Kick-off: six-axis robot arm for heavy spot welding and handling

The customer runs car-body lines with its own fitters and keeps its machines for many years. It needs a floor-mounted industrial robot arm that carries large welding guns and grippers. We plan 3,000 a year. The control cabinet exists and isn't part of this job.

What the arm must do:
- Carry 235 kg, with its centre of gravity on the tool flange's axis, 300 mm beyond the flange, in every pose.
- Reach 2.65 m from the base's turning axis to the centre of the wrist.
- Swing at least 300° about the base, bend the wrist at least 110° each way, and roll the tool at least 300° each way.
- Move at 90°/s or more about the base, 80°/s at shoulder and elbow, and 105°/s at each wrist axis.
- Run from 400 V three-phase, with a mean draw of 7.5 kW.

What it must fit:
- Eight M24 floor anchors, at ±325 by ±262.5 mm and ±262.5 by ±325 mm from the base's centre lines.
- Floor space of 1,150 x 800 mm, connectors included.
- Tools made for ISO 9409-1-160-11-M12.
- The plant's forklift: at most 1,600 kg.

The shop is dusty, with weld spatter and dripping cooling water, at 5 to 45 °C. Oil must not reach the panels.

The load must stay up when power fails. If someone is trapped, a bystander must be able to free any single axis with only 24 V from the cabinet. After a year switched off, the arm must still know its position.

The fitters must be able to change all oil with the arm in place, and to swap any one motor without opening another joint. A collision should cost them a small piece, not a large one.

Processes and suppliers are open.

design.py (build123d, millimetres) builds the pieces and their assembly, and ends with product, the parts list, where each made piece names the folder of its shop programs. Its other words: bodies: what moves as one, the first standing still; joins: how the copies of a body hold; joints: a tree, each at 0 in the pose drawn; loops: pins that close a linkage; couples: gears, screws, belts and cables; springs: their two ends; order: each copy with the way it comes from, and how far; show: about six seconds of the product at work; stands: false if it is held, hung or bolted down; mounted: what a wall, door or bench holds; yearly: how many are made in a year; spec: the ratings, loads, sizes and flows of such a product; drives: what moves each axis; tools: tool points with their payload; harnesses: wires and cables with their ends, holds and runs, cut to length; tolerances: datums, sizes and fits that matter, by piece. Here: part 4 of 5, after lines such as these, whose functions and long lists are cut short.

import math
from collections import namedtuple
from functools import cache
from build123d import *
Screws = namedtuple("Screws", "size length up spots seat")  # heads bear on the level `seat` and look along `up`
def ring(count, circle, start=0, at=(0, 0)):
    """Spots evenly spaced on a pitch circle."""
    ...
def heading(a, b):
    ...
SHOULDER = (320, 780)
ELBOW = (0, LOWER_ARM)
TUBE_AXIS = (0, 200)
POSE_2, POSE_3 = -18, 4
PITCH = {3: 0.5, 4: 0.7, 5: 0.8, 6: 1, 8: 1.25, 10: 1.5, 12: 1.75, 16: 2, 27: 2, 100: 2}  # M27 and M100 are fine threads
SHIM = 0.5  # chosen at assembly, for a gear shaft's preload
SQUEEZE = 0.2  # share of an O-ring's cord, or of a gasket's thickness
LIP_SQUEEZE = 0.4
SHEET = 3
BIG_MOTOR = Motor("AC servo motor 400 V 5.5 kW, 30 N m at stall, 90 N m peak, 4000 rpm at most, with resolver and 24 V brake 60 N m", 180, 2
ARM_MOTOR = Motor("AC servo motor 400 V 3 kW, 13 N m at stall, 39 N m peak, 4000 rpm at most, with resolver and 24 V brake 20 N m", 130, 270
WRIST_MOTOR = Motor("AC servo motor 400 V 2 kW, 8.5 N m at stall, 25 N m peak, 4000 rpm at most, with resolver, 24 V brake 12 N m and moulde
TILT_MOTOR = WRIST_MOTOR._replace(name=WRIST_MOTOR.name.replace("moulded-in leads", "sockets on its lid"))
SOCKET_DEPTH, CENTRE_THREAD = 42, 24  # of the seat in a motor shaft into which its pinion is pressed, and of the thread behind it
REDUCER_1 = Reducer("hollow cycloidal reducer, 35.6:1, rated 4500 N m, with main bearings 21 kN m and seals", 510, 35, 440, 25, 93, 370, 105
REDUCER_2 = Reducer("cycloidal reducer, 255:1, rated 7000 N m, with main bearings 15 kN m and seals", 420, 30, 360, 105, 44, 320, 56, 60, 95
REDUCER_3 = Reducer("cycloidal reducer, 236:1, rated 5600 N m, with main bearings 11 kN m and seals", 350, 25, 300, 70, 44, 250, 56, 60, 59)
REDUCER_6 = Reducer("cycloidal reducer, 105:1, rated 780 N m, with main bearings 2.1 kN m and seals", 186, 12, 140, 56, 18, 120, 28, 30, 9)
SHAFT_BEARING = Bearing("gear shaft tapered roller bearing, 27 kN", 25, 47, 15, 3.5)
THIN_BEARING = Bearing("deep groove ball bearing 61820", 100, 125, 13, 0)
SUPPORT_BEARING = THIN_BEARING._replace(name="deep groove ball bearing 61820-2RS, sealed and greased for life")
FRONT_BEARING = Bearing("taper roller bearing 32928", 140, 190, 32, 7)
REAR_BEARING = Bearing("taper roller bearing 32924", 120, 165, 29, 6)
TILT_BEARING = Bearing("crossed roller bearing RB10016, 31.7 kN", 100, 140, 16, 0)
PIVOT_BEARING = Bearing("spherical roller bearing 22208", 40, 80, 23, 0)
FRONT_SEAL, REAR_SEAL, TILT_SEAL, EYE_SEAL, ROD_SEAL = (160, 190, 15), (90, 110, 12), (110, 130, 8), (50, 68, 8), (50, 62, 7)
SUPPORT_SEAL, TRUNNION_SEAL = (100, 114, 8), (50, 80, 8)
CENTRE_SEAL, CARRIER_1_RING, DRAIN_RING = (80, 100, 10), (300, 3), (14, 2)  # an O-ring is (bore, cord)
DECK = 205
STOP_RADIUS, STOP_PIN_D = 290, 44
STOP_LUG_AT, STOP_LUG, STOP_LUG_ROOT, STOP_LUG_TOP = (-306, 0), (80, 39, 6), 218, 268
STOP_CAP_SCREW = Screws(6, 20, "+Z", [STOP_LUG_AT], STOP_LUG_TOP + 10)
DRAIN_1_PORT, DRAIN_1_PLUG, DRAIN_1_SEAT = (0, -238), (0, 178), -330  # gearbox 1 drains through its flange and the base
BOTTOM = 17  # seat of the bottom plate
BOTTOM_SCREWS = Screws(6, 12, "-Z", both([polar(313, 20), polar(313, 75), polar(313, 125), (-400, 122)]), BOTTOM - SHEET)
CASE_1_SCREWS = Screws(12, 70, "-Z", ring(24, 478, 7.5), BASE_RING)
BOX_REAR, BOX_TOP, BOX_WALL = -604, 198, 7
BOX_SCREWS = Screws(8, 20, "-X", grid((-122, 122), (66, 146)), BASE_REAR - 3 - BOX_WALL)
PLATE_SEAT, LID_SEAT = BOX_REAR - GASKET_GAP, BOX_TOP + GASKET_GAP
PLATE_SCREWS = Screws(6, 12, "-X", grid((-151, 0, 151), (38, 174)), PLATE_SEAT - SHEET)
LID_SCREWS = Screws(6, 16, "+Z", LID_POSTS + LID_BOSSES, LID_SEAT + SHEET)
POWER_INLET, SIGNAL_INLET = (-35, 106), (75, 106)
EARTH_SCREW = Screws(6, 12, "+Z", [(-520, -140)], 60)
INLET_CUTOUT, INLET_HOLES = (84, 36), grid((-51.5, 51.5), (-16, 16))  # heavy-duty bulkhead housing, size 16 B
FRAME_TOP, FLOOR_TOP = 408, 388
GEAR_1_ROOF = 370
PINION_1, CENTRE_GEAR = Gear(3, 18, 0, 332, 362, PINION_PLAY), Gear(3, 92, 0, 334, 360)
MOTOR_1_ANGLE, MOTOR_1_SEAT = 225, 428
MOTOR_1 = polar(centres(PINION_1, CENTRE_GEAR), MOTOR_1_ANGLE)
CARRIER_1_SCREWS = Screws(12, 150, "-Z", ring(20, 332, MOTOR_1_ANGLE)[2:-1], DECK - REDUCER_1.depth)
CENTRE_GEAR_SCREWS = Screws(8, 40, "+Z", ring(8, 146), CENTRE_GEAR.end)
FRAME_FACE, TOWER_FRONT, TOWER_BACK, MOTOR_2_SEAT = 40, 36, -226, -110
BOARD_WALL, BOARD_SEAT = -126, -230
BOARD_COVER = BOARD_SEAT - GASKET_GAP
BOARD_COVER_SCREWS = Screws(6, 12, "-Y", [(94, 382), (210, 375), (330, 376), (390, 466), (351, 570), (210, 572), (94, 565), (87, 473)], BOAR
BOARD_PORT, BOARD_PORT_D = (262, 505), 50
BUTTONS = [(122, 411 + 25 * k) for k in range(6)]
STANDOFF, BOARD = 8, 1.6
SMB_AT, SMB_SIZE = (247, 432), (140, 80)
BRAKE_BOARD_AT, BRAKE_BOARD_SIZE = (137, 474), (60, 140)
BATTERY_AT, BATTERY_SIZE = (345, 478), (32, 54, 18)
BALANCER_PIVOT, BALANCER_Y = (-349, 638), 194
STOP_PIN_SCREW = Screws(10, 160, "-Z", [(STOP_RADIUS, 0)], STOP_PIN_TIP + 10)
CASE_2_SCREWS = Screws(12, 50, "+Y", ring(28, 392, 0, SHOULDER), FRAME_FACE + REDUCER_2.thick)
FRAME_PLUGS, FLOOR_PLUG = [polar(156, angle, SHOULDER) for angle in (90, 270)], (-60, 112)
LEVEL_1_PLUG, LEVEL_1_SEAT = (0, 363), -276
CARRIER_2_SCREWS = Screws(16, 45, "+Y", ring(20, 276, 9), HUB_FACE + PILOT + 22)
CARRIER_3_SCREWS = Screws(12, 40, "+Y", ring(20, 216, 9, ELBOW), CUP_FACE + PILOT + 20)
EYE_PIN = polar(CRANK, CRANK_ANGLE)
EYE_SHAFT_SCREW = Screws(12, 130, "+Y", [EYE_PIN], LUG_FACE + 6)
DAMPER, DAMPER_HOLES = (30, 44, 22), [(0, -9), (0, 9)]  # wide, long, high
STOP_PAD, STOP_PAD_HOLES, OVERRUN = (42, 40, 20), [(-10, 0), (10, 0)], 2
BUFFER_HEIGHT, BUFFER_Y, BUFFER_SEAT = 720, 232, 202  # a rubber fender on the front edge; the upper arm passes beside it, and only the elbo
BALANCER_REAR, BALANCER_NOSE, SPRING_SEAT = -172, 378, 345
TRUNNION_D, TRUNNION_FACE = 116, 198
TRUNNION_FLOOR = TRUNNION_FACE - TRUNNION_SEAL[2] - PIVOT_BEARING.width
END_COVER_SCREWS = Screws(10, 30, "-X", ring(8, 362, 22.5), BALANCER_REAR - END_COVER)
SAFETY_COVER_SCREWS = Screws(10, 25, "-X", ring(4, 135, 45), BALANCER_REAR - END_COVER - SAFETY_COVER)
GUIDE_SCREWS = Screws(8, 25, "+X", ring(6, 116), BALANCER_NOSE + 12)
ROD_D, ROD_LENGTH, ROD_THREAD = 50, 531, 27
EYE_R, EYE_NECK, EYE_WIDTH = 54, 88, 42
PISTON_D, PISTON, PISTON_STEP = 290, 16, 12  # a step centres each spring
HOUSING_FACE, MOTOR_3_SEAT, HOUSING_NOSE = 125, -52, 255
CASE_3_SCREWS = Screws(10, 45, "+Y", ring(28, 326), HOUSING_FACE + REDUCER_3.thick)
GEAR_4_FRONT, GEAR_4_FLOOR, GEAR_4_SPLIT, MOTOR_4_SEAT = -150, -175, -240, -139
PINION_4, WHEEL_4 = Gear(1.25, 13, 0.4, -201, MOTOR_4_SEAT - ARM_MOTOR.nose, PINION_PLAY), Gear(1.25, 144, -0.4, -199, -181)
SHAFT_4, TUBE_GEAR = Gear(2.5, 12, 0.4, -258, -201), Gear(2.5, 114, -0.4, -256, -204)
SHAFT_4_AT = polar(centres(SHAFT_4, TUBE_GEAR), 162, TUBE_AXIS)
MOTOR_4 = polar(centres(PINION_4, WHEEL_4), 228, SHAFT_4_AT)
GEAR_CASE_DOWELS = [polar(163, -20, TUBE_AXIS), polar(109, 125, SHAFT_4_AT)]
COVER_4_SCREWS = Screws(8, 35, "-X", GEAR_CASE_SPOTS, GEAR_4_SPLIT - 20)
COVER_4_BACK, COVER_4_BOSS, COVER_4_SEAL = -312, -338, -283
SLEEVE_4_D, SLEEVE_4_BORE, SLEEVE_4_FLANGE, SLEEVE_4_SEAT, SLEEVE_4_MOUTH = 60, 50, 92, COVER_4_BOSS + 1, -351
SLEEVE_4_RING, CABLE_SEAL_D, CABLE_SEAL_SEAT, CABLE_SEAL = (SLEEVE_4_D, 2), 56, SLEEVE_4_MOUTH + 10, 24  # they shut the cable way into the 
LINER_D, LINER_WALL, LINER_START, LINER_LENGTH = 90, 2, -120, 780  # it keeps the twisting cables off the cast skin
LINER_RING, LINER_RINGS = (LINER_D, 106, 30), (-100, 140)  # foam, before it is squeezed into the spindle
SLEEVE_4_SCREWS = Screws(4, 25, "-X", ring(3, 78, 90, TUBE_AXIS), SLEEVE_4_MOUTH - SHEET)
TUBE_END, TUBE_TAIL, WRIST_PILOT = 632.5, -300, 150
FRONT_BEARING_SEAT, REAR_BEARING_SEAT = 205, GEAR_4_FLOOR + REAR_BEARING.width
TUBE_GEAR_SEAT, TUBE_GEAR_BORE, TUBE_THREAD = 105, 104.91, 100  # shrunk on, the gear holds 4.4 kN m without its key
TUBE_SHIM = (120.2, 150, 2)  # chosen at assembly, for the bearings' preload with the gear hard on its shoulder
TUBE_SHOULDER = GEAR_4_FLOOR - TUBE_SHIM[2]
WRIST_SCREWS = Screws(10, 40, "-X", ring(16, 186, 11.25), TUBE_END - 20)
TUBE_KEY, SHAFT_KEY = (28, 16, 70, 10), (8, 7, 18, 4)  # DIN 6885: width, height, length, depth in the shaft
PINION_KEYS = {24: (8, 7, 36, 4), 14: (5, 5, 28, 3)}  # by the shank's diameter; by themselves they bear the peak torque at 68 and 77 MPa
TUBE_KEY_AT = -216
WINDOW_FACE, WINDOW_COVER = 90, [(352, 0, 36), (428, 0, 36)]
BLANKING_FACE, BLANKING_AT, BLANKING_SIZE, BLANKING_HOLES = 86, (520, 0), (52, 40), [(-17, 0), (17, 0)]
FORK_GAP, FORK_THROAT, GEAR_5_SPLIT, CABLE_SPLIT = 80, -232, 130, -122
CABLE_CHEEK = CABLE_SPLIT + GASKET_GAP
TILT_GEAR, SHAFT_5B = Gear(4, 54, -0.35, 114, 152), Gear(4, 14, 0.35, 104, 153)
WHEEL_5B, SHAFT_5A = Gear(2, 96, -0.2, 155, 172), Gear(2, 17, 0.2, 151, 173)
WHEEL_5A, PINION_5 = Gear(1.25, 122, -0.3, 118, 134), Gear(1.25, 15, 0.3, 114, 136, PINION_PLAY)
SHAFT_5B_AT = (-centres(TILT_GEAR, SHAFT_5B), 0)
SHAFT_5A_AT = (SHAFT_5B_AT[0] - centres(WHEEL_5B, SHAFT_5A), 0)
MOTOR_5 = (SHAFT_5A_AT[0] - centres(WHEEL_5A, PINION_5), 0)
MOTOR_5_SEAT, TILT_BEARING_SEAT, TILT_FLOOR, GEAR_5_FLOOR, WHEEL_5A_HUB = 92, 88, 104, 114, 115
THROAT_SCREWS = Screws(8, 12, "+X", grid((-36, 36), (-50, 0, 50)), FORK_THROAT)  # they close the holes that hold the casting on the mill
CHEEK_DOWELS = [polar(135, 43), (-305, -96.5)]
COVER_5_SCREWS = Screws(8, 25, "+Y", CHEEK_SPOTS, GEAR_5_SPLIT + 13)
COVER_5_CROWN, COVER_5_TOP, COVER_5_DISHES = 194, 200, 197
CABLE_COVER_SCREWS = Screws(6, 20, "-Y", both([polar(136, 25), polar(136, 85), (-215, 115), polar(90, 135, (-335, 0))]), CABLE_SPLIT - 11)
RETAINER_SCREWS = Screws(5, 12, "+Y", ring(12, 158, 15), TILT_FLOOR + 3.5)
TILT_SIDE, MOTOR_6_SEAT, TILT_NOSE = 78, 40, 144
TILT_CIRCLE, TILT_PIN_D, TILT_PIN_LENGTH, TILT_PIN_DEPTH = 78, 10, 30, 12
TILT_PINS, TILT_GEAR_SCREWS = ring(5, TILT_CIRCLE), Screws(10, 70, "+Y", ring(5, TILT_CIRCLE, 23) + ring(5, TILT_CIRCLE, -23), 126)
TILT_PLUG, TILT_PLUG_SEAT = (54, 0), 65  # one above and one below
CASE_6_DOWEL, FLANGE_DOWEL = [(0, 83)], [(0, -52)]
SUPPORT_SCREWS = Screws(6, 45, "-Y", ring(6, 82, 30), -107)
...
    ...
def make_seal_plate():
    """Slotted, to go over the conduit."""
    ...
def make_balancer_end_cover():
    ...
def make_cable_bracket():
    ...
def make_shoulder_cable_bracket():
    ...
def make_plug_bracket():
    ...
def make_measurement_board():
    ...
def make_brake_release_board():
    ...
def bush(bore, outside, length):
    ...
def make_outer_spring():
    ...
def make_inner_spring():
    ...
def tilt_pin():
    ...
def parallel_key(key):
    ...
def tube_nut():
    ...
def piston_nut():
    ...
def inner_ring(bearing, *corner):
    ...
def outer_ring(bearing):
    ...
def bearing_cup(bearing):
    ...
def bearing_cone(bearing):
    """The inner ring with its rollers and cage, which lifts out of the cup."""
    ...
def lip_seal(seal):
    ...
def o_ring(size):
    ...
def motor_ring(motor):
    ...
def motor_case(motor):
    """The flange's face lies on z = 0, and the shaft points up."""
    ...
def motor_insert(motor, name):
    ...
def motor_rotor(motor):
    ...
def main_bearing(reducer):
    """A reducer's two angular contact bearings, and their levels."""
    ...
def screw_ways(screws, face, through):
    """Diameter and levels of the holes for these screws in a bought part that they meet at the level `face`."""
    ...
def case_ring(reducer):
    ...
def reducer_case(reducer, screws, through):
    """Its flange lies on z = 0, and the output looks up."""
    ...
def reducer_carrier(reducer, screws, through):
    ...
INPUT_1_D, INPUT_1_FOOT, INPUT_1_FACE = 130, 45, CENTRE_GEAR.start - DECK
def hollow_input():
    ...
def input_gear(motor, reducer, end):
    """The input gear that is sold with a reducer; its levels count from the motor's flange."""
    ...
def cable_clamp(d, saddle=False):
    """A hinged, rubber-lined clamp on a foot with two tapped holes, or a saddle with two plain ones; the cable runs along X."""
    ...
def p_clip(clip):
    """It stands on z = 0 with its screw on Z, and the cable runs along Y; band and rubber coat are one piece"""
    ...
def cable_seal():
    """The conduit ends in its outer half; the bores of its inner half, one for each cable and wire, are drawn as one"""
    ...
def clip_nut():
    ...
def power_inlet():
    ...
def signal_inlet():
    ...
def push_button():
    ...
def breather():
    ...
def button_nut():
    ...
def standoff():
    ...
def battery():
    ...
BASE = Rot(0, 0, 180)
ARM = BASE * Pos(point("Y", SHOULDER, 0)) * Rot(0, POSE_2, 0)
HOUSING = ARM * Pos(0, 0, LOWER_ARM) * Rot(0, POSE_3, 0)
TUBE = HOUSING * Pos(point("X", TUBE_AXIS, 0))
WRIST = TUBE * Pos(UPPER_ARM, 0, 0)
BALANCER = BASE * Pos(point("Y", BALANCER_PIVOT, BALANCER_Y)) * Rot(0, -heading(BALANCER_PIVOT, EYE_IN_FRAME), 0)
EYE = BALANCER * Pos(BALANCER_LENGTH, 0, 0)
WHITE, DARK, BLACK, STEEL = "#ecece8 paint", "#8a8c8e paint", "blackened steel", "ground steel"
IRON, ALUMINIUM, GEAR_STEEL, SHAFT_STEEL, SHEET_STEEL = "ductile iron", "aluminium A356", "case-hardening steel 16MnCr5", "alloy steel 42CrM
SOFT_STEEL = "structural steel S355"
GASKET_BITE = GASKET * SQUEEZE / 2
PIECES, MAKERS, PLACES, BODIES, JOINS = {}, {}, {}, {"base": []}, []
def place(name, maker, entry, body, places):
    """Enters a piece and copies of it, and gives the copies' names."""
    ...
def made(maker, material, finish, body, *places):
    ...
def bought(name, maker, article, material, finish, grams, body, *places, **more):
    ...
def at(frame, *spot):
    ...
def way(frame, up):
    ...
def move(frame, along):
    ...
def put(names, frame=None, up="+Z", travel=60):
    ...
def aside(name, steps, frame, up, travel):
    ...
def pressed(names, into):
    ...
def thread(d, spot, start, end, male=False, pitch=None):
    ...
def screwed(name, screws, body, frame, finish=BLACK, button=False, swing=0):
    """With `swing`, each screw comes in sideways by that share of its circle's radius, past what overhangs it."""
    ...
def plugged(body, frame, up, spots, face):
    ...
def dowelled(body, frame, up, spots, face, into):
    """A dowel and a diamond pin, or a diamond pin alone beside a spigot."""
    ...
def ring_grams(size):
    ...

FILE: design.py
def bearing(name, size, where, outer_body, inner_body, outer=outer_ring, inner=inner_ring):
    """Outer and inner ring."""
    article, grams = f"{size.name}, {size.bore} x {size.outside} x {size.width}", ring_grams(size)
    return (bought(f"{name} outer ring", lambda: outer(size), article, "bearing steel 100Cr6", STEEL, grams, outer_body, where)
            + bought(f"{name} inner ring", lambda: inner(size), article, "bearing steel 100Cr6", STEEL, grams, inner_body, where))


def seal(name, size, body, where, into):
    grams = 0.001 * (size[1] ** 2 - size[0] ** 2) * size[2]
    return pressed(bought(name, lambda: lip_seal(size), "rotary shaft seal {} x {} x {}, FKM".format(*size).replace("rotary shaft", "rod" if size is ROD_SEAL else "rotary shaft"),
                          "rubber FKM", "black rubber", grams, body, where), into)


def key(name, size, body, where):
    return bought(name, lambda: parallel_key(size), "parallel key DIN6885 A {} x {} x {}".format(*size), "steel C45", STEEL, 0.0074 * math.prod(size[:3]), body, where)


def keyed(body, where, size, level, d):
    """A key, laid in its seat on the +X side of a shaft."""
    return put(key("Gear key" if size == SHAFT_KEY else f"Pinion key {size[0]}", size, body, where * seat("+X", (0, level), d / 2 - size[3], 90)), where, "+X", 30)


def ringed(name, size, body, where, up, face=0, travel=70):
    """An O-ring, laid in its groove in a face that looks along `up`."""
    middle = where * Pos(0, 0, face - sign(up) * size[1] * (1 - SQUEEZE) / 2)
    return put(place(f"{name} O-ring", lambda: o_ring(size), {"bought": "ORING {}x{}".format(*size)}, body, [middle]), where, up, travel)


def grommet(name, hole, trunk, body, frame, spot, level, into):
    return put(pressed(bought(name, lambda: bush(trunk, hole + 2 * LIP_SQUEEZE, GROMMET), f"slit rubber cable bush {hole} x {trunk}", "rubber NBR", "black rubber", 0.0075 * (hole**2 - trunk**2), body,
                              frame * seat("+Y", spot, level - GROMMET / 2)), into), frame, "-Y", 120)


def motor_name(size):
    return f"Motor {size.side}" + "S" * (size is TILT_MOTOR)


def motor(axis, size, body, where, pinion, reach, screws, frame, travel):
    """A servo motor with its pinion, whose end stands `reach` above the flange, built aside and screwed on."""
    name, rotor, grams = motor_name(size), f"rotor {axis}", size.kg * 1000
    floor = size.nose - SOCKET_DEPTH
    shaft = Plane(where.position, PLACES[pinion[0].removesuffix("-1")][0].x_axis.direction, where.z_axis.direction).location
    unit = bought(f"{name} case", lambda: motor_case(size), size.name, "aluminium A380", WHITE, 0.22 * grams, body, where)
    for part, finish, share in (("stator", "copper", 0.412), ("brake", BLACK, 0.12), ("resolver", "zinc steel", 0.008)):
        unit += bought(f"{name} {part}", lambda part=part: motor_insert(size, part), size.name, "electrical steel M270-35A", finish, share * grams, body, where)
    threads = {"threads": [thread(size.centre_screw, (0, 0), floor, floor - CENTRE_THREAD)]} if size.centre_screw else {}
    unit += bought(f"{name} rotor", lambda: motor_rotor(size), size.name, SHAFT_STEEL, STEEL, 0.24 * grams, rotor, shaft, **threads)
    steps = put(unit) + ringed(f"Motor {size.side}", motor_ring(size), body, where, "+Z")
    steps += aside(f"pinion {axis}", put(pressed(pinion, unit[-1])) + keyed(rotor, shaft, PINION_KEYS[size.socket], size.nose - key_reach(size), size.socket), where, "+Z", SHANK + 8)
    if size.centre_screw:
        length = 10 * math.ceil((reach - floor + 1.5 * size.centre_screw) / 10)
        steps += screwed(f"Pinion {axis} screw, thread lock", Screws(size.centre_screw, length, "+Z", CENTRE, reach), rotor, where)
    return aside(f"motor {axis}", steps, where, "-Z", travel) + screwed(f"Motor {size.side} screw, thread lock", screws, body, frame)


def reducer(axis, size, where, case_body, carrier_body, case_screws, carrier_screws):
    """A reducer's case, carrier and main bearings. The hollow one is screwed from below, the others from above."""
    name, hollow, grams = f"Reducer {axis}", size is REDUCER_1, size.kg * 1000
    ring_size, levels = main_bearing(size)
    threads = lambda screws, face, tapped: {"threads": [thread(screws.size, spot, *screw_ways(screws, face, False)[1:]) for spot in screws.spots]} if tapped else {}
    shell = 0.0055 * ((size.flange**2 - size.body**2) * size.thick + ((size.body - 5) ** 2 - size.carrier**2) * (size.depth + size.rim))
    race = ring_grams(ring_size)
    races = [where * Pos(0, 0, level) for level in levels]
    return (bought(f"{name} case", lambda: reducer_case(size, case_screws, not hollow), size.name, "steel C45", DARK if axis < 3 else WHITE, shell, case_body, where, **threads(case_screws, 0, hollow))
            + bought(f"{name} carrier", lambda: reducer_carrier(size, carrier_screws, hollow), size.name, "steel C45", DARK, grams - shell - 4 * race, carrier_body, where, **threads(carrier_screws, size.top, not hollow))
            + bought(f"{name} outer race", lambda: outer_ring(ring_size), size.name, "bearing steel 100Cr6", STEEL, race, case_body, *races)
            + bought(f"{name} inner race", lambda: inner_ring(ring_size), size.name, "bearing steel 100Cr6", STEEL, race, carrier_body, *races))


def sealed_reducer(axis, size, where, case_body, *rest):
    """A solid reducer with the O-ring under its flange, built aside."""
    steps = put(reducer(axis, size, where, case_body, *rest)) + ringed(f"Reducer {axis}", case_ring(size), case_body, where, "-Z", travel=size.depth + 10)
    return aside(f"reducer {axis}", steps, where, "+Z", size.depth + 60)


def geared_motor(axis, size, gearbox, body, where, reach, screws, frame, travel):
    pinion = bought(f"Reducer {axis} input gear", lambda: input_gear(size, gearbox, reach), gearbox.name, GEAR_STEEL, STEEL, 0.0066 * size.shaft**2 * (reach - size.nose + 8), f"rotor {axis}", where)
    return motor(axis, size, body, where, pinion, reach, screws, frame, travel)


def meshing(a, a_at, a_turn, b, b_at):
    """How far gear b is turned for its gaps to take the teeth of a."""
    line = heading(a_at, b_at)
    return (line + 180 + (180 + (line - a_turn) * a.teeth) / b.teeth) % (360 / b.teeth)


def gear_shaft(body, frame, axis, spot, turn, shaft_maker, wheel_maker, pinion, wheel_side, up, cone):
    """A pinion shaft with its key, its wheel, which is shrunk on, and the cone of the bearing that it stands on."""
    where = frame * seat(axis, spot, 0, turn)
    shaft = made(shaft_maker, GEAR_STEEL, STEEL, body, where)
    steps = put(shaft) + keyed(body, where, *KEY_SEATS[pinion]) + put(pressed(made(wheel_maker, GEAR_STEEL, STEEL, body, where), shaft[0]), where, wheel_side)
    return aside(body, steps + put(pressed([cone], shaft[0]), frame, opposite(up)), frame, up, 110)


def shaft_end(profile, inward):
    return (min if sign(inward) > 0 else max)(level for _, level in profile)


def shaft_cup(body, carrier, frame, inward, spot, profile, into, shimmed=False):
    """The steps that press the cup of a gear shaft's bearing into a housing, or over its shim into a loose cover; and the name of its cone."""
    where = frame * seat(inward, spot, shaft_end(profile, inward))
    cup, cone = bearing("Gear shaft bearing", SHAFT_BEARING, where, carrier, body, bearing_cup, bearing_cone)
    steps = put(bought("Bearing shim", lambda: bush(37, SHAFT_BEARING.outside - 0.2, SHIM), f"shim ring DIN988 37 x {SHAFT_BEARING.outside} x {SHIM}", "spring steel", STEEL, 3, carrier,
                       where * Pos(0, 0, -SHIM)), frame, inward, 100) if shimmed else []
    return steps + put(pressed([cup], into), frame, inward, 100), cone


def sleeved(name, size, body, where, spots):
    return put(bought(name, lambda: bush(*size), "steel spacer sleeve {} x {} x {}".format(*size), "mild steel S235", "zinc steel", 0.16 * size[2], body, *[where * Pos(*spot) for spot in spots]), where, "+Z", 25)


def padded(body, where):
    """A stop pad on its lug."""
    steps = put(made(make_stop_pad, "rubber NBR", "black rubber", body, where), where, "+Z", 20) + sleeved("Stop pad sleeve", STOP_PAD_SLEEVE, body, where, STOP_PAD_HOLES)
    return steps + screwed("Stop pad screw, thread lock", STOP_PAD_SCREWS, body, where, button=True)


CLAMPS = {}


def clamped(hold, d, body, where, path=None):
    """A cable clamp; the harness finds it under the name `hold`."""
    names = bought(f"Cable clamp {d}", lambda: cable_clamp(d), f"hinged cable clamp {d} mm, rubber-lined, foot tapped 2 x M6", "aluminium A380", "zinc steel", 60, body, where,
                   threads=[thread(6, spot, 0, 11) for spot in CLAMP_HOLES])
    CLAMPS[hold] = {"by": names[0], "at": at(where, 0, 0, CLAMP_RISE), "along": way(where, "+X")}
    return [{"put": names, "path": path}] if path else put(names, where, "+Z", 20)


def saddled(hold, body, where):
    names = bought("Cable saddle", lambda: cable_clamp(BRANCH_D, True), f"hinged cable clamp {BRANCH_D} mm, rubber-lined, foot drilled for 2 x M6", "aluminium A380", "zinc steel", 60, body, where)
    CLAMPS[hold] = {"by": names[0], "at": at(where, 0, 0, CLAMP_RISE), "along": way(where, "+X")}
    return put(names, where, "+Z", 20) + screwed("Saddle screw, thread lock", saddle_screws("+Z", (0, 0), 0), body, where)


def clipped(hold, clip, body, where):
    """A P-clip that is closed on the harness, and its screw."""
    names = bought(f"P-clip {clip.d}", lambda: p_clip(clip), f"rubber-coated steel loop clip for a bundle of {clip.d} mm, one M5 hole", SHEET_STEEL, "zinc steel", 3 + clip.d / 3, body, where)
    CLAMPS[hold] = {"by": names[0], "at": at(where, -clip.reach, 0, clip.rise), "along": way(where, "+Y")}
    return put(names, where, "+Z", 20) + screwed("Clip screw, thread lock", CLIP_SCREW, body, where, "zinc steel")


def bracketed(hold, d, body, where, maker, leg, turn):
    """A clamp on an angle bracket, built aside and screwed on."""
    foot = where * seat("+X", (0, leg), BRACKET, turn)
    steps = put(made(maker, SHEET_STEEL, WHITE, body, where)) + clamped(hold, d, body, foot) + screwed("Clamp screw, thread lock", Screws(6, 12, "-Z", CLAMP_HOLES, -BRACKET), body, foot)
    return aside(f"{hold} bracket", steps, where, "+Z", 30) + screwed("Bracket screw, thread lock", Screws(6, 12, "+Z", BRACKET_HOLES, BRACKET), body, where)


# The two gear covers, the connector box, the port cover and the seal sleeve's faces are bedded in flange sealant, whose film is left out
# The upper cone of a gear shaft is warmed to 100 C and drops on without force, once the next wheel has passed its journal
# ---------------------------------------------------------------- base and axis 1
ORDER = put(made(make_base, IRON, WHITE, "base", BASE))
GEARBOX_1 = BASE * Pos(0, 0, DECK)
ORDER += put(place("Drain O-ring", lambda: o_ring(DRAIN_RING), {"bought": "ORING {}x{}".format(*DRAIN_RING)}, "base", [GEARBOX_1 * Pos(*DRAIN_1_PORT, DRAIN_RING[1] * (1 - SQUEEZE) / 2)]), BASE)
ORDER += put(reducer(1, REDUCER_1, GEARBOX_1, "base", "frame", CASE_1_SCREWS, CARRIER_1_SCREWS)
             + bought("Reducer 1 input gear", hollow_input, REDUCER_1.name, GEAR_STEEL, STEEL, 5000, "centre gear", GEARBOX_1,
                      threads=[thread(8, spot, INPUT_1_FACE, INPUT_1_FACE - 18) for spot in CENTRE_GEAR_SCREWS.spots]), BASE)
ORDER += screwed("Reducer 1 case screw", CASE_1_SCREWS, "base", BASE)
ORDER += ringed("Reducer 1", CARRIER_1_RING, "frame", GEARBOX_1, "+Z", REDUCER_1.top)
ORDER += put(seal("Centre seal", CENTRE_SEAL, "frame", GEARBOX_1 * Pos(0, 0, 2 - REDUCER_1.depth), "Reducer 1 carrier-1"), BASE, "-Z")
ORDER += put(made(make_centre_gear, GEAR_STEEL, STEEL, "centre gear", BASE), BASE)
ORDER += screwed("Centre gear screw, thread lock", CENTRE_GEAR_SCREWS, "centre gear", BASE)
ORDER += put(bearing("Thin bearing", THIN_BEARING, BASE * Pos(0, 0, GEAR_1_ROOF), "frame", "centre gear"), BASE)
pressed(["Thin bearing inner ring-1"], "Centre gear-1")
ORDER += put(made(make_stop_cap, "rubber NBR", "black rubber", "base", BASE * Pos(*STOP_LUG_AT, STOP_LUG_ROOT)), BASE)
ORDER += sleeved("Damper sleeve", DAMPER_SLEEVE, "base", BASE * Pos(0, 0, STOP_LUG_TOP), [STOP_LUG_AT]) + screwed("Damper screw, thread lock", STOP_CAP_SCREW, "base", BASE)
FRAME_STEPS = put(made(make_frame, IRON, WHITE, "frame", BASE)) + put(made(make_stop_pin, SOFT_STEEL, DARK, "frame", BASE * Pos(STOP_RADIUS, 0, 0)), BASE, "-Z")
ORDER += aside("frame", FRAME_STEPS + screwed("Stop pin screw, thread lock", STOP_PIN_SCREW, "frame", BASE), BASE, "+Z", 200)
ORDER += screwed("Reducer 1 carrier screw", CARRIER_1_SCREWS, "frame", BASE)
ORDER += put(pressed(made(make_axis_1_cable_sleeve, "acetal (POM)", "black plastic", "frame", BASE), "Frame-1"), BASE, "+Z", 240)
MOTORS = {1: BASE * seat("-Z", MOTOR_1, MOTOR_1_SEAT, -45), 2: BASE * seat("+Y", SHOULDER, MOTOR_2_SEAT, 180), 3: HOUSING * seat("+Y", (0, 0), MOTOR_3_SEAT),
          4: HOUSING * seat("-X", MOTOR_4, MOTOR_4_SEAT, 90), 5: WRIST * seat("+Y", MOTOR_5, MOTOR_5_SEAT, 180), 6: WRIST * seat("+X", (0, 0), MOTOR_6_SEAT, 180)}
PINION_1_TURN = meshing(CENTRE_GEAR, (0, 0), 0, PINION_1, MOTOR_1)
ORDER += motor(1, BIG_MOTOR, "frame", MOTORS[1], made(make_motor_1_pinion, GEAR_STEEL, STEEL, "rotor 1", BASE * seat("+Z", MOTOR_1, 0, PINION_1_TURN)),
               MOTOR_1_SEAT - PINION_1.start, MOTOR_1_SCREWS, BASE, 120)
ORDER += plugged("frame", BASE, "+Z", [FLOOR_PLUG], FLOOR_TOP - 1) + plugged("frame", BASE, "-Y", FRAME_PLUGS, MOTOR_2_SEAT)
ORDER += plugged("frame", BASE, "-Y", [LEVEL_1_PLUG], LEVEL_1_SEAT) + plugged("base", BASE, "-Y", [DRAIN_1_PLUG], DRAIN_1_SEAT)
ORDER += saddled("wall", "frame", BASE * seat("-X", TOWER_SADDLE, TOWER_SADDLE_SEAT))
ORDER += bracketed("centre", TRUNK_D, "frame", BASE * seat("+Z", CENTRE_BRACKET, FRAME_TOP, -90), make_cable_bracket, SHORT_LEG, 90)
ORDER += clamped("base", TRUNK_D, "base", BASE * seat("-Z", BASE_CLAMP, BASE_CLAMP_SEAT)) + screwed("Base clamp screw", BASE_CLAMP_SCREWS, "base", BASE, "zinc steel")
ORDER += put(made(make_bottom_plate, SHEET_STEEL, WHITE, "base", BASE * Pos(0, 0, BOTTOM - SHEET)), BASE, "-Z", 80) + screwed("Cover screw", BOTTOM_SCREWS, "base", BASE, "zinc steel")
ORDER += put(made(make_connector_box, ALUMINIUM, WHITE, "base", BASE), BASE, "-X") + screwed("Connector box screw", BOX_SCREWS, "base", BASE)
ORDER += screwed("Earth screw", EARTH_SCREW, "base", BASE, "zinc steel")
INLETS = [BASE * seat("-X", spot, PLATE_SEAT - SHEET) for spot in (POWER_INLET, SIGNAL_INLET)]
ORDER += put(made(make_connector_plate_gasket, "rubber NBR", "black rubber", "base", BASE * seat("+X", (0, 0), PLATE_SEAT - GASKET_BITE)), BASE, "-X")
PLATE_STEPS = put(made(make_connector_plate, SHEET_STEEL, "zinc steel", "base", BASE * seat("+X", (0, 0), PLATE_SEAT - SHEET)))
PLATE_STEPS += put(bought("Motor power socket", power_inlet, "heavy-duty bulkhead connector, size 16 B, 32 crimp pins up to 4 mm2, 500 V 16 A", "aluminium A380", "dark grey paint", 260, "base", INLETS[0],
                          threads=[thread(4, spot, 0, 9) for spot in INLET_HOLES])
                   + bought("Signal socket", signal_inlet, "M23 flange connector, 8 pins", "brass C360", "nickel", 90, "base", INLETS[1], threads=[thread(4, spot, 0, 9) for spot in ring(4, 40, 45)]), BASE, "-X")
ORDER += aside("connector plate", PLATE_STEPS + screwed("Socket screw, thread lock", INLET_SCREWS, "base", BASE, "zinc steel"), BASE, "-X", 40) + screwed("Connector plate screw, thread lock", PLATE_SCREWS, "base", BASE, "zinc steel")

# ---------------------------------------------------------------- axis 2 and the lower arm
for where in PAD_2_SEATS:
    ORDER += padded("frame", BASE * where)
ORDER += sealed_reducer(2, REDUCER_2, BASE * seat("+Y", SHOULDER, FRAME_FACE), "frame", "lower arm", about(CASE_2_SCREWS, SHOULDER),
                        CARRIER_2_SCREWS._replace(spots=moved(CARRIER_2_SCREWS.spots, (0, 0), POSE_2)))
ORDER += screwed("Reducer 2 case screw", CASE_2_SCREWS, "frame", BASE)
ORDER += geared_motor(2, BIG_MOTOR, REDUCER_2, "frame", MOTORS[2], 90, MOTOR_2_SCREWS, BASE, 230)
ARM_STEPS = put(made(make_lower_arm, IRON, WHITE, "lower arm", ARM))
for where in PAD_3_SEATS:
    ARM_STEPS += padded("lower arm", ARM * where)
BUFFER = ARM * seat("+X", (BUFFER_Y, BUFFER_HEIGHT), BUFFER_SEAT)
ARM_STEPS += put(made(make_damper, "rubber NBR", "black rubber", "lower arm", BUFFER), BUFFER)
ARM_STEPS += sleeved("Damper sleeve", DAMPER_SLEEVE, "lower arm", BUFFER, DAMPER_HOLES)
ARM_STEPS += screwed("Damper screw, thread lock", BUFFER_SCREWS, "lower arm", ARM)
for hold, spot, opening in zip(("arm foot", "arm head"), ARM_CLAMPS, ((0, 0), ELBOW)):
    moves = [(0, -30, 0), (opening[0] - spot[0], 0, opening[1] - spot[1]), (0, 150, 0)]
    ARM_STEPS += clamped(hold, ARM_TRUNK_D, "lower arm", ARM * seat("-Y", spot, ARM_CLAMP_SEAT, 90), [move(ARM, along) for along in moves])

ORDER += aside("lower arm", ARM_STEPS + screwed("Arm clamp screw", ARM_CLAMP_SCREWS, "lower arm", ARM, WHITE, button=True), ARM, "+Y", 400)
ORDER += screwed("Reducer 2 carrier screw", CARRIER_2_SCREWS, "lower arm", ARM, swing=-0.5)
ORDER += bracketed("shoulder", ARM_TRUNK_D, "frame", BASE * seat("+Y", SHOULDER_BRACKET, FRAME_FACE, 180), make_shoulder_cable_bracket, LONG_LEG, 45)

# ---------------------------------------------------------------- balancer
ALONG, ACROSS = seat("+X"), seat("+Y")
GUIDE_STEPS = put(made(make_rod_guide, "steel C45", BLACK, "balancer", BALANCER * ALONG))
for level, up in ((GUIDE_TAIL, "-X"), (ROD_SEAL_SEAT - GUIDE_BUSH[2], "+X")):
    GUIDE_STEPS += put(pressed(bought("Guide bush", lambda: bush(*GUIDE_BUSH), "wrapped bush 50 x 55 x 40, PTFE-lined", "phosphor bronze", "bronze", 125, "balancer",
                                      BALANCER * seat("+X", (0, 0), level)), "Rod guide-1"), BALANCER, up)
GUIDE_STEPS += put(seal("Rod seal", ROD_SEAL, "balancer", BALANCER * seat("-X", (0, 0), GUIDE_SCREWS.seat), "Rod guide-1"), BALANCER, "+X")
ROD_STEPS = put(made(make_balancer_rod, SHAFT_STEEL, "chrome", "balancer rod", EYE * ALONG)) + put(made(make_spring_piston, "steel C45", BLACK, "balancer rod", EYE * ALONG), EYE, "-X")
ROD_STEPS += put(bought("Piston nut", piston_nut, "all-metal lock nut M27x2, class 10", "steel C45", "zinc steel", 160, "balancer rod", EYE * seat("-X", (0, 0), PISTON_SEAT - PISTON),
                        threads=[thread(ROD_THREAD, (0, 0), 0, 22)]), EYE, "-X")
EYE_STEPS = put(made(make_rod_eye, SHAFT_STEEL, BLACK, "balancer rod", EYE))
EYE_STEPS += put(bearing("Pivot bearing", PIVOT_BEARING, EYE * seat("+Y", (0, 0), -EYE_SHOULDER), "balancer rod", "lower arm"), EYE, "+Y")
EYE_STEPS += put(pressed(made(make_eye_ring, "steel C45", BLACK, "balancer rod", EYE * ACROSS), "Rod eye-1"), EYE, "+Y")
for up, holder in (("+Y", "Eye ring-1"), ("-Y", "Rod eye-1")):
    EYE_STEPS += put(seal("Eye seal", EYE_SEAL, "balancer rod", EYE * seat(opposite(up), (0, 0), sign(up) * (EYE_WIDTH / 2 - 0.5)), holder), EYE, up)
    EYE_STEPS += put(made(make_eye_spacer, SHAFT_STEEL, BLACK, "lower arm", EYE * seat(up)), EYE, up)
BALANCER_STEPS = put(made(make_balancer_housing, IRON, WHITE, "balancer", BALANCER)) + aside("rod guide", GUIDE_STEPS, BALANCER, "+X", 160)
BALANCER_STEPS += screwed("Rod guide screw", GUIDE_SCREWS, "balancer", BALANCER)
# A press holds the springs at this length until the eye is screwed on with thread lock, and a distance tool until the balancer is pinned
for maker in (make_outer_spring, make_inner_spring):
    BALANCER_STEPS += put(made(maker, "spring steel", BLACK, "balancer", BALANCER * seat("-X", (0, 0), SPRING_SEAT)), BALANCER, "-X", 540)
BALANCER_STEPS += aside("rod", ROD_STEPS, BALANCER, "-X", 640) + aside("eye", EYE_STEPS, BALANCER, "+X", 40)
BALANCER_STEPS += put(made(make_balancer_end_cover, "mild steel S235", WHITE, "balancer", BALANCER * seat("-X", (0, 0), BALANCER_REAR)), BALANCER, "-X")
BALANCER_STEPS += screwed("End cover screw", END_COVER_SCREWS, "balancer", BALANCER, WHITE)
BALANCER_STEPS += put(made(make_safety_cover, "mild steel S235", WHITE, "balancer", BALANCER * seat("-X", (0, 0), END_COVER_SCREWS.seat)), BALANCER, "-X")
BALANCER_STEPS += screwed("Safety cover screw", SAFETY_COVER_SCREWS, "balancer", BALANCER, WHITE)
for up in ("+Y", "-Y"):
    RINGS = bearing("Pivot bearing", PIVOT_BEARING, BALANCER * seat(up, (0, 0), sign(up) * TRUNNION_FLOOR), "balancer", "frame")
    pressed(RINGS[:1], "Balancer housing-1")
    BALANCER_STEPS += put(RINGS, BALANCER, up)
    BALANCER_STEPS += put(seal("Trunnion seal", TRUNNION_SEAL, "balancer", BALANCER * seat(opposite(up), (0, 0), sign(up) * TRUNNION_FACE), "Balancer housing-1"), BALANCER, up)
ORDER += aside("balancer", BALANCER_STEPS, BALANCER, "-X", 700)
for screws in PIVOT_SCREWS:
    where = BASE * seat(screws.up, BALANCER_PIVOT, BALANCER_Y)
    ORDER += put(made(make_pivot_pin, SHAFT_STEEL, WHITE, "frame", where), BASE, screws.up, 80) + screwed("Pivot screw, thread lock", screws, "frame", BASE, WHITE)
    ORDER += screwed("Sealing screw, thread lock", GREASE_SCREW, "frame", where, WHITE, button=True)
ORDER += put(made(make_eye_shaft, SHAFT_STEEL, "zinc steel", "lower arm", ARM * seat("+Y", EYE_PIN)), ARM, "+Y", 140) + screwed("Eye shaft screw, thread lock", EYE_SHAFT_SCREW, "lower arm", ARM)

# ---------------------------------------------------------------- upper arm: axes 3 and 4
SHAFT_4_TURN = meshing(TUBE_GEAR, TUBE_AXIS, 90, SHAFT_4, SHAFT_4_AT)
PINION_4_TURN = meshing(WHEEL_4, SHAFT_4_AT, SHAFT_4_TURN, PINION_4, MOTOR_4)
UPPER = put(made(make_arm_housing, IRON, WHITE, "arm housing", HOUSING))
UPPER += sealed_reducer(3, REDUCER_3, HOUSING * seat("+Y", (0, 0), HOUSING_FACE), "arm housing", "lower arm", CASE_3_SCREWS,
                        CARRIER_3_SCREWS._replace(spots=moved(about(CARRIER_3_SCREWS, ELBOW).spots, (0, 0), -POSE_3)))
UPPER += screwed("Reducer 3 case screw", CASE_3_SCREWS, "arm housing", HOUSING)
UPPER += put(bearing("Front tube bearing", FRONT_BEARING, TUBE * seat("+X", (0, 0), FRONT_BEARING_SEAT), "arm housing", "arm tube",
                     inner=lambda size: inner_ring(size, FRONT_BEARING_CORNER)), TUBE, "+X")
UPPER += put(seal("Front tube seal", FRONT_SEAL, "arm housing", TUBE * seat("-X", (0, 0), HOUSING_NOSE - 1), "Arm housing-1"), TUBE, "+X")
LINER_STEPS = put(made(make_tube_liner, "ABS", "black plastic", "arm tube", TUBE * seat("+X", (0, 0), LINER_START)))
for name in bought("Liner ring", lambda: bush(*LINER_RING), "self-adhesive EPDM foam tape 30 x 8, one turn", "foam", "black rubber", 10, "arm tube", *[TUBE * seat("+X", (0, 0), x) for x in LINER_RINGS]):
    LINER_STEPS += [{"put": [name], "in_place": "wound"}]
    JOINS.append([name, "Tube liner-1", "glue"])
    pressed([name], "Arm tube-1")
TUBE_STEPS = put(made(make_arm_tube, IRON, WHITE, "arm tube", TUBE)) + aside("liner", LINER_STEPS, TUBE, "+X", LINER_LENGTH)
UPPER += aside("arm tube", TUBE_STEPS + dowelled("arm tube", TUBE, "+X", WRIST_DOWEL, TUBE_END, "Arm tube-1"), TUBE, "+X", 580)
UPPER += put(bearing("Rear tube bearing", REAR_BEARING, TUBE * seat("-X", (0, 0), REAR_BEARING_SEAT), "arm housing", "arm tube"), TUBE, "-X", 170)
pressed(["Front tube bearing outer ring-1", "Rear tube bearing outer ring-1"], "Arm housing-1")
pressed(["Front tube bearing inner ring-1", "Rear tube bearing inner ring-1"], "Arm tube-1")
UPPER += put(bought("Tube shim", lambda: bush(*TUBE_SHIM), "shim ring DIN988 {:.0f} x {} x {}".format(*TUBE_SHIM), "spring steel", STEEL, 99, "arm tube", TUBE * seat("+X", (0, 0), TUBE_SHOULDER)), TUBE, "-X", 140)
UPPER += put(key("Tube key", TUBE_KEY, "arm tube", TUBE * Pos(TUBE_KEY_AT, 0, TUBE_GEAR_SEAT / 2 - TUBE_KEY[3])), TUBE, "+Z", 20)
CUP_4, CONE_4 = shaft_cup("gear shaft 4", "arm housing", HOUSING, "-X", SHAFT_4_AT, SHAFT_4_BLANK, "Arm housing-1")
COVER_CUP_4, COVER_CONE_4 = shaft_cup("gear shaft 4", "arm housing", HOUSING, "+X", SHAFT_4_AT, SHAFT_4_BLANK, "Gear cover-1", shimmed=True)
UPPER += CUP_4 + gear_shaft("gear shaft 4", HOUSING, "+X", SHAFT_4_AT, SHAFT_4_TURN, make_axis_4_pinion_shaft, make_axis_4_first_gear, SHAFT_4, "+Z", "-X", CONE_4)
UPPER += put(pressed(made(make_tube_gear, GEAR_STEEL, STEEL, "arm tube", TUBE * seat("+X", turn=90)), "Arm tube-1"), TUBE, "-X", 140)
UPPER += put(pressed([COVER_CONE_4], "Axis 4 pinion shaft-1"), HOUSING, "-X", 100)
UPPER += put(bought("Tube lock nut", tube_nut, "self-locking bearing nut KMK20, M100x2", "steel C45", STEEL, 700, "arm tube", TUBE * seat("-X", (0, 0), TUBE_GEAR.start),
                    threads=[thread(TUBE_THREAD, (0, 0), 0, 18)]), TUBE, "-X", 70)
UPPER += dowelled("arm housing", HOUSING, "-X", GEAR_CASE_DOWELS, GEAR_4_SPLIT, "Arm housing-1")
COVER_STEPS = put(made(make_gear_cover, ALUMINIUM, WHITE, "arm housing", HOUSING)) + COVER_CUP_4
COVER_STEPS += put(seal("Rear tube seal", REAR_SEAL, "arm housing", TUBE * seat("+X", (0, 0), COVER_4_SEAL - REAR_SEAL[2]), "Gear cover-1"), TUBE, "+X")
UPPER += aside("gear cover", COVER_STEPS, TUBE, "-X", 80) + screwed("Gear cover screw", COVER_4_SCREWS, "arm housing", HOUSING, WHITE)
UPPER += geared_motor(3, BIG_MOTOR, REDUCER_3, "arm housing", MOTORS[3], 140, MOTOR_3_SCREWS, HOUSING, 420)
UPPER += motor(4, ARM_MOTOR, "arm housing", MOTORS[4], made(make_motor_4_pinion, GEAR_STEEL, STEEL, "rotor 4", HOUSING * seat("+X", MOTOR_4, 0, PINION_4_TURN)),
               MOTOR_4_SEAT - PINION_4.start, MOTOR_4_SCREWS, HOUSING, 80)
UPPER += plugged("arm housing", HOUSING, "-Y", DRUM_PLUGS, MOTOR_3_SEAT) + plugged("arm housing", HOUSING, "-X", COVER_4_PLUGS, COVER_4_BACK + 1)
UPPER += bracketed("elbow", ARM_TRUNK_D, "arm housing", HOUSING * seat("+Z", ELBOW_BRACKET, ELBOW_BRACKET_SEAT), make_cable_bracket, SHORT_LEG, 0)
UPPER += bracketed("rear", WRIST_TRUNK_D, "arm housing", HOUSING * seat("-Z", REAR_CLAMP, REAR_CLAMP_SEAT, -90), make_cable_bracket, SHORT_LEG, 0)
UPPER += saddled("barrel", "arm housing", HOUSING * seat("-Y", BARREL_SADDLE, BARREL_SADDLE_SEAT, 90)) + saddled("drum", "arm housing", HOUSING * seat("-Y", DRUM_SADDLE, MOTOR_3_SEAT))
ORDER += aside("upper arm", UPPER, HOUSING, "-Y", 100) + screwed("Reducer 3 carrier screw", CARRIER_3_SCREWS, "lower arm", ARM)

# ---------------------------------------------------------------- wrist: axes 5 and 6
SHAFT_5B_TURN = meshing(TILT_GEAR, (0, 0), 0, SHAFT_5B, SHAFT_5B_AT)
SHAFT_5A_TURN = meshing(WHEEL_5B, SHAFT_5B_AT, SHAFT_5B_TURN, SHAFT_5A, SHAFT_5A_AT)
PINION_5_TURN = meshing(WHEEL_5A, SHAFT_5A_AT, SHAFT_5A_TURN, PINION_5, MOTOR_5)
TILT = put(made(make_tilt_housing, IRON, WHITE, "tilt housing", WRIST))
TILT += dowelled("tilt housing", WRIST, "+X", CASE_6_DOWEL, TILT_NOSE, "Tilt housing-1")
TILT += sealed_reducer(6, REDUCER_6, WRIST * seat("+X", (0, 0), TILT_NOSE), "tilt housing", "tool flange", CASE_6_SCREWS, FLANGE_SCREWS)
TILT += screwed("Reducer 6 case screw", CASE_6_SCREWS, "tilt housing", WRIST)
for up in ("+Z", "-Z"):
    TILT += plugged("tilt housing", WRIST, up, [TILT_PLUG], sign(up) * TILT_PLUG_SEAT)
TILT += dowelled("tool flange", WRIST, "+X", FLANGE_DOWEL, CARRIER_6_FACE, "Reducer 6 carrier-1")
TILT += put(made(make_tool_flange, SHAFT_STEEL, BLACK, "tool flange", WRIST * ALONG), WRIST, "+X") + screwed("Tool flange screw", FLANGE_SCREWS, "tool flange", WRIST)
TILT += geared_motor(6, WRIST_MOTOR, REDUCER_6, "tilt housing", MOTORS[6], 66, MOTOR_6_SCREWS, WRIST, 190)
HAND = put(made(make_wrist_housing, IRON, WHITE, "arm tube", WRIST)) + screwed("Sealing screw, thread lock", THROAT_SCREWS, "arm tube", WRIST, WHITE, button=True)
HAND += aside("tilt housing", TILT, WRIST, "+X", 340)
HAND += put(seal("Tilt seal", TILT_SEAL, "arm tube", WRIST * seat("+Y", (0, 0), FORK_GAP), "Wrist housing-1"), WRIST, "+Y")
HAND += put(made(make_seal_sleeve, GEAR_STEEL, STEEL, "tilt housing", WRIST * ACROSS), WRIST, "+Y")
HAND += put(bearing("Tilt bearing", TILT_BEARING, WRIST * seat("+Y", (0, 0), TILT_BEARING_SEAT), "arm tube", "tilt housing"), WRIST, "+Y")
HAND += put(made(make_bearing_retainer, "steel C45", BLACK, "arm tube", WRIST * ACROSS), WRIST, "+Y")
HAND += screwed("Retainer screw, thread lock", RETAINER_SCREWS, "arm tube", WRIST)
CUP_5A, CONE_5A = shaft_cup("gear shaft 5a", "arm tube", WRIST, "+Y", SHAFT_5A_AT, SHAFT_5A_BLANK, "Wrist housing-1")
CUP_5B, CONE_5B = shaft_cup("gear shaft 5b", "arm tube", WRIST, "+Y", SHAFT_5B_AT, SHAFT_5B_BLANK, "Wrist housing-1")
HAND += CUP_5A + CUP_5B
HAND += put(made(make_tilt_gear, GEAR_STEEL, STEEL, "tilt housing", WRIST * ACROSS), WRIST, "+Y", 70) + screwed("Tilt gear screw, thread lock", TILT_GEAR_SCREWS, "tilt housing", WRIST)
HAND += put(pressed(bought("Tilt gear pin", tilt_pin, f"hardened dowel pin with extractor thread and air flat, ISO 8735, {TILT_PIN_D} m6 x {TILT_PIN_LENGTH}", "bearing steel 100Cr6", STEEL, 16, "tilt housing",
                           *[WRIST * seat("+Y", spot, TILT_GEAR_END - TILT_PIN_DEPTH) for spot in TILT_PINS]), "Tilt housing-1"), WRIST, "+Y", 100)
HAND += put(seal("Support seal", SUPPORT_SEAL, "arm tube", WRIST * seat("-Y", (0, 0), -FORK_GAP), "Wrist housing-1"), WRIST, "-Y")
HAND += put(bearing("Support bearing", SUPPORT_BEARING, WRIST * seat("-Y", (0, 0), -TILT_BEARING_SEAT), "arm tube", "tilt housing"), WRIST, "-Y")
pressed(["Support bearing outer ring-1"], "Wrist housing-1")
HAND += put(made(make_support_shaft, SHAFT_STEEL, BLACK, "tilt housing", WRIST * ACROSS), WRIST, "-Y") + screwed("Support shaft screw", SUPPORT_SCREWS, "tilt housing", WRIST)
HAND += grommet("Cable grommet", SUPPORT_BORE, TILT_TRUNK_D, "tilt housing", WRIST, (0, 0), TILT_GROMMET, "Support shaft-1")
HAND += gear_shaft("gear shaft 5a", WRIST, "+Y", SHAFT_5A_AT, SHAFT_5A_TURN, make_axis_5_first_pinion_shaft, make_axis_5_first_gear, SHAFT_5A, "-Z", "+Y", CONE_5A)
HAND += gear_shaft("gear shaft 5b", WRIST, "+Y", SHAFT_5B_AT, SHAFT_5B_TURN, make_axis_5_second_pinion_shaft, make_axis_5_second_gear, SHAFT_5B, "+Z", "+Y", CONE_5B)
COVER_CUP_5A, COVER_CONE_5A = shaft_cup("gear shaft 5a", "arm tube", WRIST, "-Y", SHAFT_5A_AT, SHAFT_5A_BLANK, "Wrist gear cover-1", shimmed=True)
COVER_CUP_5B, COVER_CONE_5B = shaft_cup("gear shaft 5b", "arm tube", WRIST, "-Y", SHAFT_5B_AT, SHAFT_5B_BLANK, "Wrist gear cover-1", shimmed=True)
HAND += put(pressed([COVER_CONE_5A], "Axis 5 first pinion shaft-1"), WRIST, "+Y", 100) + put(pressed([COVER_CONE_5B], "Axis 5 second pinion shaft-1"), WRIST, "+Y", 100)
HAND += motor(5, TILT_MOTOR, "arm tube", MOTORS[5], made(make_motor_5_pinion, GEAR_STEEL, STEEL, "rotor 5", WRIST * seat("+Y", MOTOR_5, 0, PINION_5_TURN)),
              PINION_5.end - MOTOR_5_SEAT, MOTOR_5_SCREWS, WRIST, 280)
HAND += dowelled("arm tube", WRIST, "+Y", CHEEK_DOWELS, GEAR_5_SPLIT, "Wrist housing-1")
WRIST_COVER_STEPS = put(made(make_wrist_gear_cover, ALUMINIUM, WHITE, "arm tube", WRIST)) + COVER_CUP_5A + COVER_CUP_5B
HAND += aside("wrist gear cover", WRIST_COVER_STEPS, WRIST, "+Y", 70) + screwed("Wrist gear cover screw", COVER_5_SCREWS, "arm tube", WRIST, "zinc steel")
HAND += plugged("arm tube", WRIST, "+Y", COVER_5_PLUGS, COVER_5_CROWN - 1)
ORDER += aside("wrist", HAND, WRIST, "+X", 60) + screwed("Wrist screw", WRIST_SCREWS, "arm tube", TUBE, "zinc steel", swing=0.5)

# ---------------------------------------------------------------- boards, then the harness, then the covers
BOARD_LEVEL = BOARD_WALL - 3 - STANDOFF
ORDER += ringed("Sleeve", SLEEVE_4_RING, "arm housing", TUBE * ALONG, "-Z", SLEEVE_4_SEAT)
ORDER += put(made(make_axis_4_cable_sleeve, "acetal (POM)", "black plastic", "arm housing", TUBE * ALONG), TUBE, "-X", 170)
ORDER += grommet("Board grommet", BOARD_PORT_D, BOARD_TRUNK_D, "frame", BASE, BOARD_PORT, BOARD_GROMMET, "Frame-1")
ORDER += put(bought("Board standoff", standoff, "male-female hexagon standoff M3 x 8 + 6, brass", "brass C360", "brass", 2, "frame", *[BASE * seat("-Y", spot, BOARD_WALL - 3) for spot in STANDOFF_SPOTS],
                    threads=[thread(3, (0, 0), 0, -6, True), thread(3, (0, 0), STANDOFF, 2)]), BASE, "-Y", 120)
for maker, spot in ((make_measurement_board, SMB_AT), (make_brake_release_board, BRAKE_BOARD_AT)):
    ORDER += put(made(maker, "FR4", "green", "frame", BASE * seat("-Y", spot, BOARD_LEVEL)), BASE, "-Y", 120)
ORDER += screwed("Board screw, thread lock", Screws(3, 6, "-Y", STANDOFF_SPOTS, BOARD_LEVEL - BOARD), "frame", BASE, "zinc steel")
BATTERY = BASE * seat("-Y", BATTERY_AT, BOARD_WALL - 3)
ORDER += put(bought("Backup battery", battery, "primary lithium backup battery 3.6 V with fuse and lead, in a holder", "ABS", "blue plastic", 55, "frame", BATTERY), BASE, "-Y", 120)
ORDER += screwed("Battery screw", BATTERY_SCREWS, "frame", BASE, "zinc steel")
# The harness is drawn out of the hatch until the bracket's clip can be closed on it, and goes back in with the bracket's leg
PLUG_BRACKET_PLACE = WRIST * seat("-Y", MOTOR_5, PLUG_BRACKET_SEAT)
LEG = PLUG_BRACKET_PLACE * seat("-X", LEG_HOLE, -PLUG_BRACKET_END)
BRACKET_STEPS = put(made(make_plug_bracket, SHEET_STEEL, "zinc steel", "arm tube", PLUG_BRACKET_PLACE)) + clipped("wrist", LEG_CLIP, "arm tube", LEG)
BRACKET_STEPS += put(place("Clip nut", clip_nut, {"bought": "ISO4032 M5"}, "arm tube", [LEG * seat("-Z", (0, 0), -PLUG_BRACKET)]), LEG, "-Z", 15)
ORDER += aside("plug bracket", BRACKET_STEPS, WRIST, "-Y", 70) + screwed("Clip screw, thread lock", PLUG_BRACKET_SCREWS, "arm tube", WRIST, "zinc steel")
ORDER += clipped("cheek", CHEEK_CLIP, "arm tube", WRIST * seat("-Y", CHEEK_CLIP_AT, PLUG_BRACKET_SEAT, 90))

ORDER += put(bought("Cable seal", cable_seal, f"slit rubber multi-cable seal {CABLE_SEAL_D}, with a socket for conduit {WRIST_TRUNK_D}", "rubber NBR", "black rubber", 55, "arm housing", TUBE * ALONG), TUBE, "-X", 40)
ORDER += put(made(make_seal_plate, SHEET_STEEL, WHITE, "arm housing", HOUSING * seat("+X", (0, 0), SLEEVE_4_SCREWS.seat)), TUBE, "-X", 20)
ORDER += screwed("Sleeve screw, thread lock", SLEEVE_4_SCREWS, "arm housing", HOUSING, button=True)
BUTTON_PLACES = [BASE * seat("-Y", spot, BOARD_COVER - SHEET) for spot in BUTTONS]
DOOR = put(made(make_board_cover, SHEET_STEEL, WHITE, "frame", BASE * seat("-Y", (0, 0), BOARD_COVER)))
DOOR += put(made(make_button_guard, "aluminium 6061-T6", "dark grey paint", "frame", BASE * seat("-Y", (0, 0), BOARD_COVER - SHEET)), BASE, "-Y") + screwed("Socket screw, thread lock", GUARD_SCREWS, "frame", BASE, "zinc steel")
DOOR += put(bought("Brake release button", push_button, "panel push button 12 mm, momentary, 24 V 2 A", "stainless steel 304", "black plastic", 9, "frame", *BUTTON_PLACES,
                   threads=[thread(BUTTON_D, (0, 0), 0, -18, True, 0.75)]), BASE, "-Y", 40)
BREATHER = BASE * seat("-Y", VENT, BOARD_COVER - SHEET)
DOOR += put(bought("Breather", breather, "membrane vent plug M12x0.75 with sealing ring", "stainless steel 304", "zinc steel", 12, "frame", BREATHER, threads=[thread(VENT_D, (0, 0), 0, -10, True, 0.75)]), BASE, "-Y", 40)
DOOR += put(bought("Button nut", button_nut, "panel nut M12x0.75", "brass C360", "nickel", 1, "frame", *[where * Pos(0, 0, -SHEET - 2) for where in (*BUTTON_PLACES, BREATHER)],
                   threads=[thread(BUTTON_D, (0, 0), 0, 2, pitch=0.75)]), BASE, "+Y", 30)
DOOR += put(made(make_port_cover, SHEET_STEEL, WHITE, "frame", BASE * seat("-Y", (0, 0), BOARD_COVER - SHEET)), BASE, "-Y")
DOOR += screwed("Port cover screw, thread lock", SPARE_PORT_SCREWS, "frame", BASE, "zinc steel")
ORDER += put(made(make_board_cover_gasket, "rubber NBR", "black rubber", "frame", BASE * seat("-Y", (0, 0), BOARD_SEAT + GASKET_BITE)), BASE, "-Y")
ORDER += aside("board cover", DOOR, BASE, "-Y", 60) + screwed("Board cover screw, thread lock", BOARD_COVER_SCREWS, "frame", BASE, "zinc steel")
ORDER += put(made(make_box_lid_gasket, "rubber NBR", "black rubber", "base", BASE * Pos(0, 0, BOX_TOP - GASKET_BITE)), BASE, "+Z", 30)
ORDER += put(made(make_box_lid, SHEET_STEEL, WHITE, "base", BASE * Pos(0, 0, LID_SEAT)), BASE, "+Z", 30) + screwed("Box lid screw, thread lock", LID_SCREWS, "base", BASE, "zinc steel")
ORDER += put(made(make_cable_cover_gasket, "rubber NBR", "black rubber", "arm tube", WRIST * seat("-Y", (0, 0), CABLE_CHEEK + GASKET_BITE)), WRIST, "-Y")
ORDER += put(made(make_wrist_cable_cover, ALUMINIUM, WHITE, "arm tube", WRIST), WRIST, "-Y") + screwed("Wrist cable cover screw, thread lock", CABLE_COVER_SCREWS, "arm tube", WRIST, "zinc steel")
for window, blanking in zip(WINDOW_SCREWS, BLANKING_SCREWS):
    ORDER += put(made(make_window_gasket, "rubber NBR", "black rubber", "arm tube", TUBE * seat(window.up, (0, 0), sign(window.up) * (WINDOW_FACE - GASKET_BITE))), TUBE, window.up)
    for maker, screws, spot in ((make_window_cover, window, (0, 0)), (make_blanking_plate, blanking, BLANKING_AT)):
        ORDER += put(made(maker, SHEET_STEEL, BLACK, "arm tube", TUBE * seat(screws.up, spot, screws.seat - sign(screws.up) * SHEET)), TUBE, screws.up)
        ORDER += screwed("Tube cover screw, thread lock", screws, "arm tube", TUBE, button=True)
PIECES["Balancer rod"]["threads"] = [thread(ROD_THREAD, (0, 0), *levels, True) for levels in ROD_THREADS]
PIECES["Rod eye"]["threads"] = [{"male": False, "d": ROD_THREAD, "pitch": PITCH[ROD_THREAD], "from": [-EYE_NECK, 0, 0], "to": [EYE_THREAD - EYE_NECK, 0, 0]}]


# ================================================================ wiring
# The drives and the stop circuit are in the controller's cabinet; a stop there cuts the drives and the line RELEASE.
# Motors 1 to 3: three phases of 400 V, 15 A at stall (45 A peak) each, from the power socket through 4 x 4 screened robot cable.
# Motor 4: 6.5 A (20 A peak) through 4 x 1.5. Motors 5 and 6: 4.5 A (14 A peak) through 4 x 0.75; motor 6 then through its own leads.
#   The screens are clamped in the metal shells of the power socket and of the motors' plugs.
# Brakes: 24 V, 4.7 A in all, from the power socket to the brake release board, and from there one pair to each motor, fused at 1.5 A.
#   RELEASE frees all of them; +24V_BRAKE (pin 11, with 0 V on pin 12) feeds the six buttons.
# Measurement board: 24 V, 0.3 A and RS-422 from the signal socket; 3.6 V from its battery while the cabinet is off.
#   One screened cable of four twisted pairs goes to each motor's resolver and thermistor; its drain wire is earthed at the board.
MOTOR_SIZES = {1: BIG_MOTOR, 2: BIG_MOTOR, 3: BIG_MOTOR, 4: ARM_MOTOR, 5: TILT_MOTOR, 6: WRIST_MOTOR}
MOTOR_COPIES = {1: 1, 2: 2, 3: 3, 4: 1, 5: 1, 6: 1}
SCREEN = "CHASSIS"
LINK_NETS = ["+24V", "TX+", "RX+", "GND", "TX-", "RX-"]
BRAKE_SUPPLY_NETS, BRAKE_SUPPLY_PINS = ["RELEASE", "+24V_BRAKE", "GND", "GND"], (10, 11, 12, 9)
PHASES = {"U": "brown", "V": "black", "W": "grey", "PE": "green-yellow"}
COLOURS = ["white", "brown", "green", "yellow", "grey", "pink", "blue", "red"]
ARM_HOSE, WRIST_HOSE = "conduit 32", "conduit 19"


def resolver_nets(axis):
    return ["EXC_A" if axis < 4 else "EXC_B", "GND", f"SIN{axis}_HI", f"SIN{axis}_LO", f"COS{axis}_HI", f"COS{axis}_LO", f"PTC{axis}", f"PTC{axis + 1}" if axis < 6 else "GND", SCREEN]


def terminal(on, by, frame, spot, out, row, **more):
    return {"on": on, "by": by, "at": at(frame, *spot), "out": way(frame, out), "row": way(frame, row), **more}


def breakout(frame, spot, along):
    return {"at": at(frame, *spot), "along": way(frame, along)}


def led(frame, *spots):
    return [at(frame, *spot) for spot in spots]


def covered(cover, *via):
    return {"via": list(via), "cover": cover}


def cable(kind, start, finish, nets, start_pins, finish_pins, colours, amps):
    return {"kind": kind, "from": start, "to": finish, "cores": [[net, str(a), str(b), colour, amps * (net != "PE")] for net, a, b, colour in zip(nets, start_pins, finish_pins, colours)]}
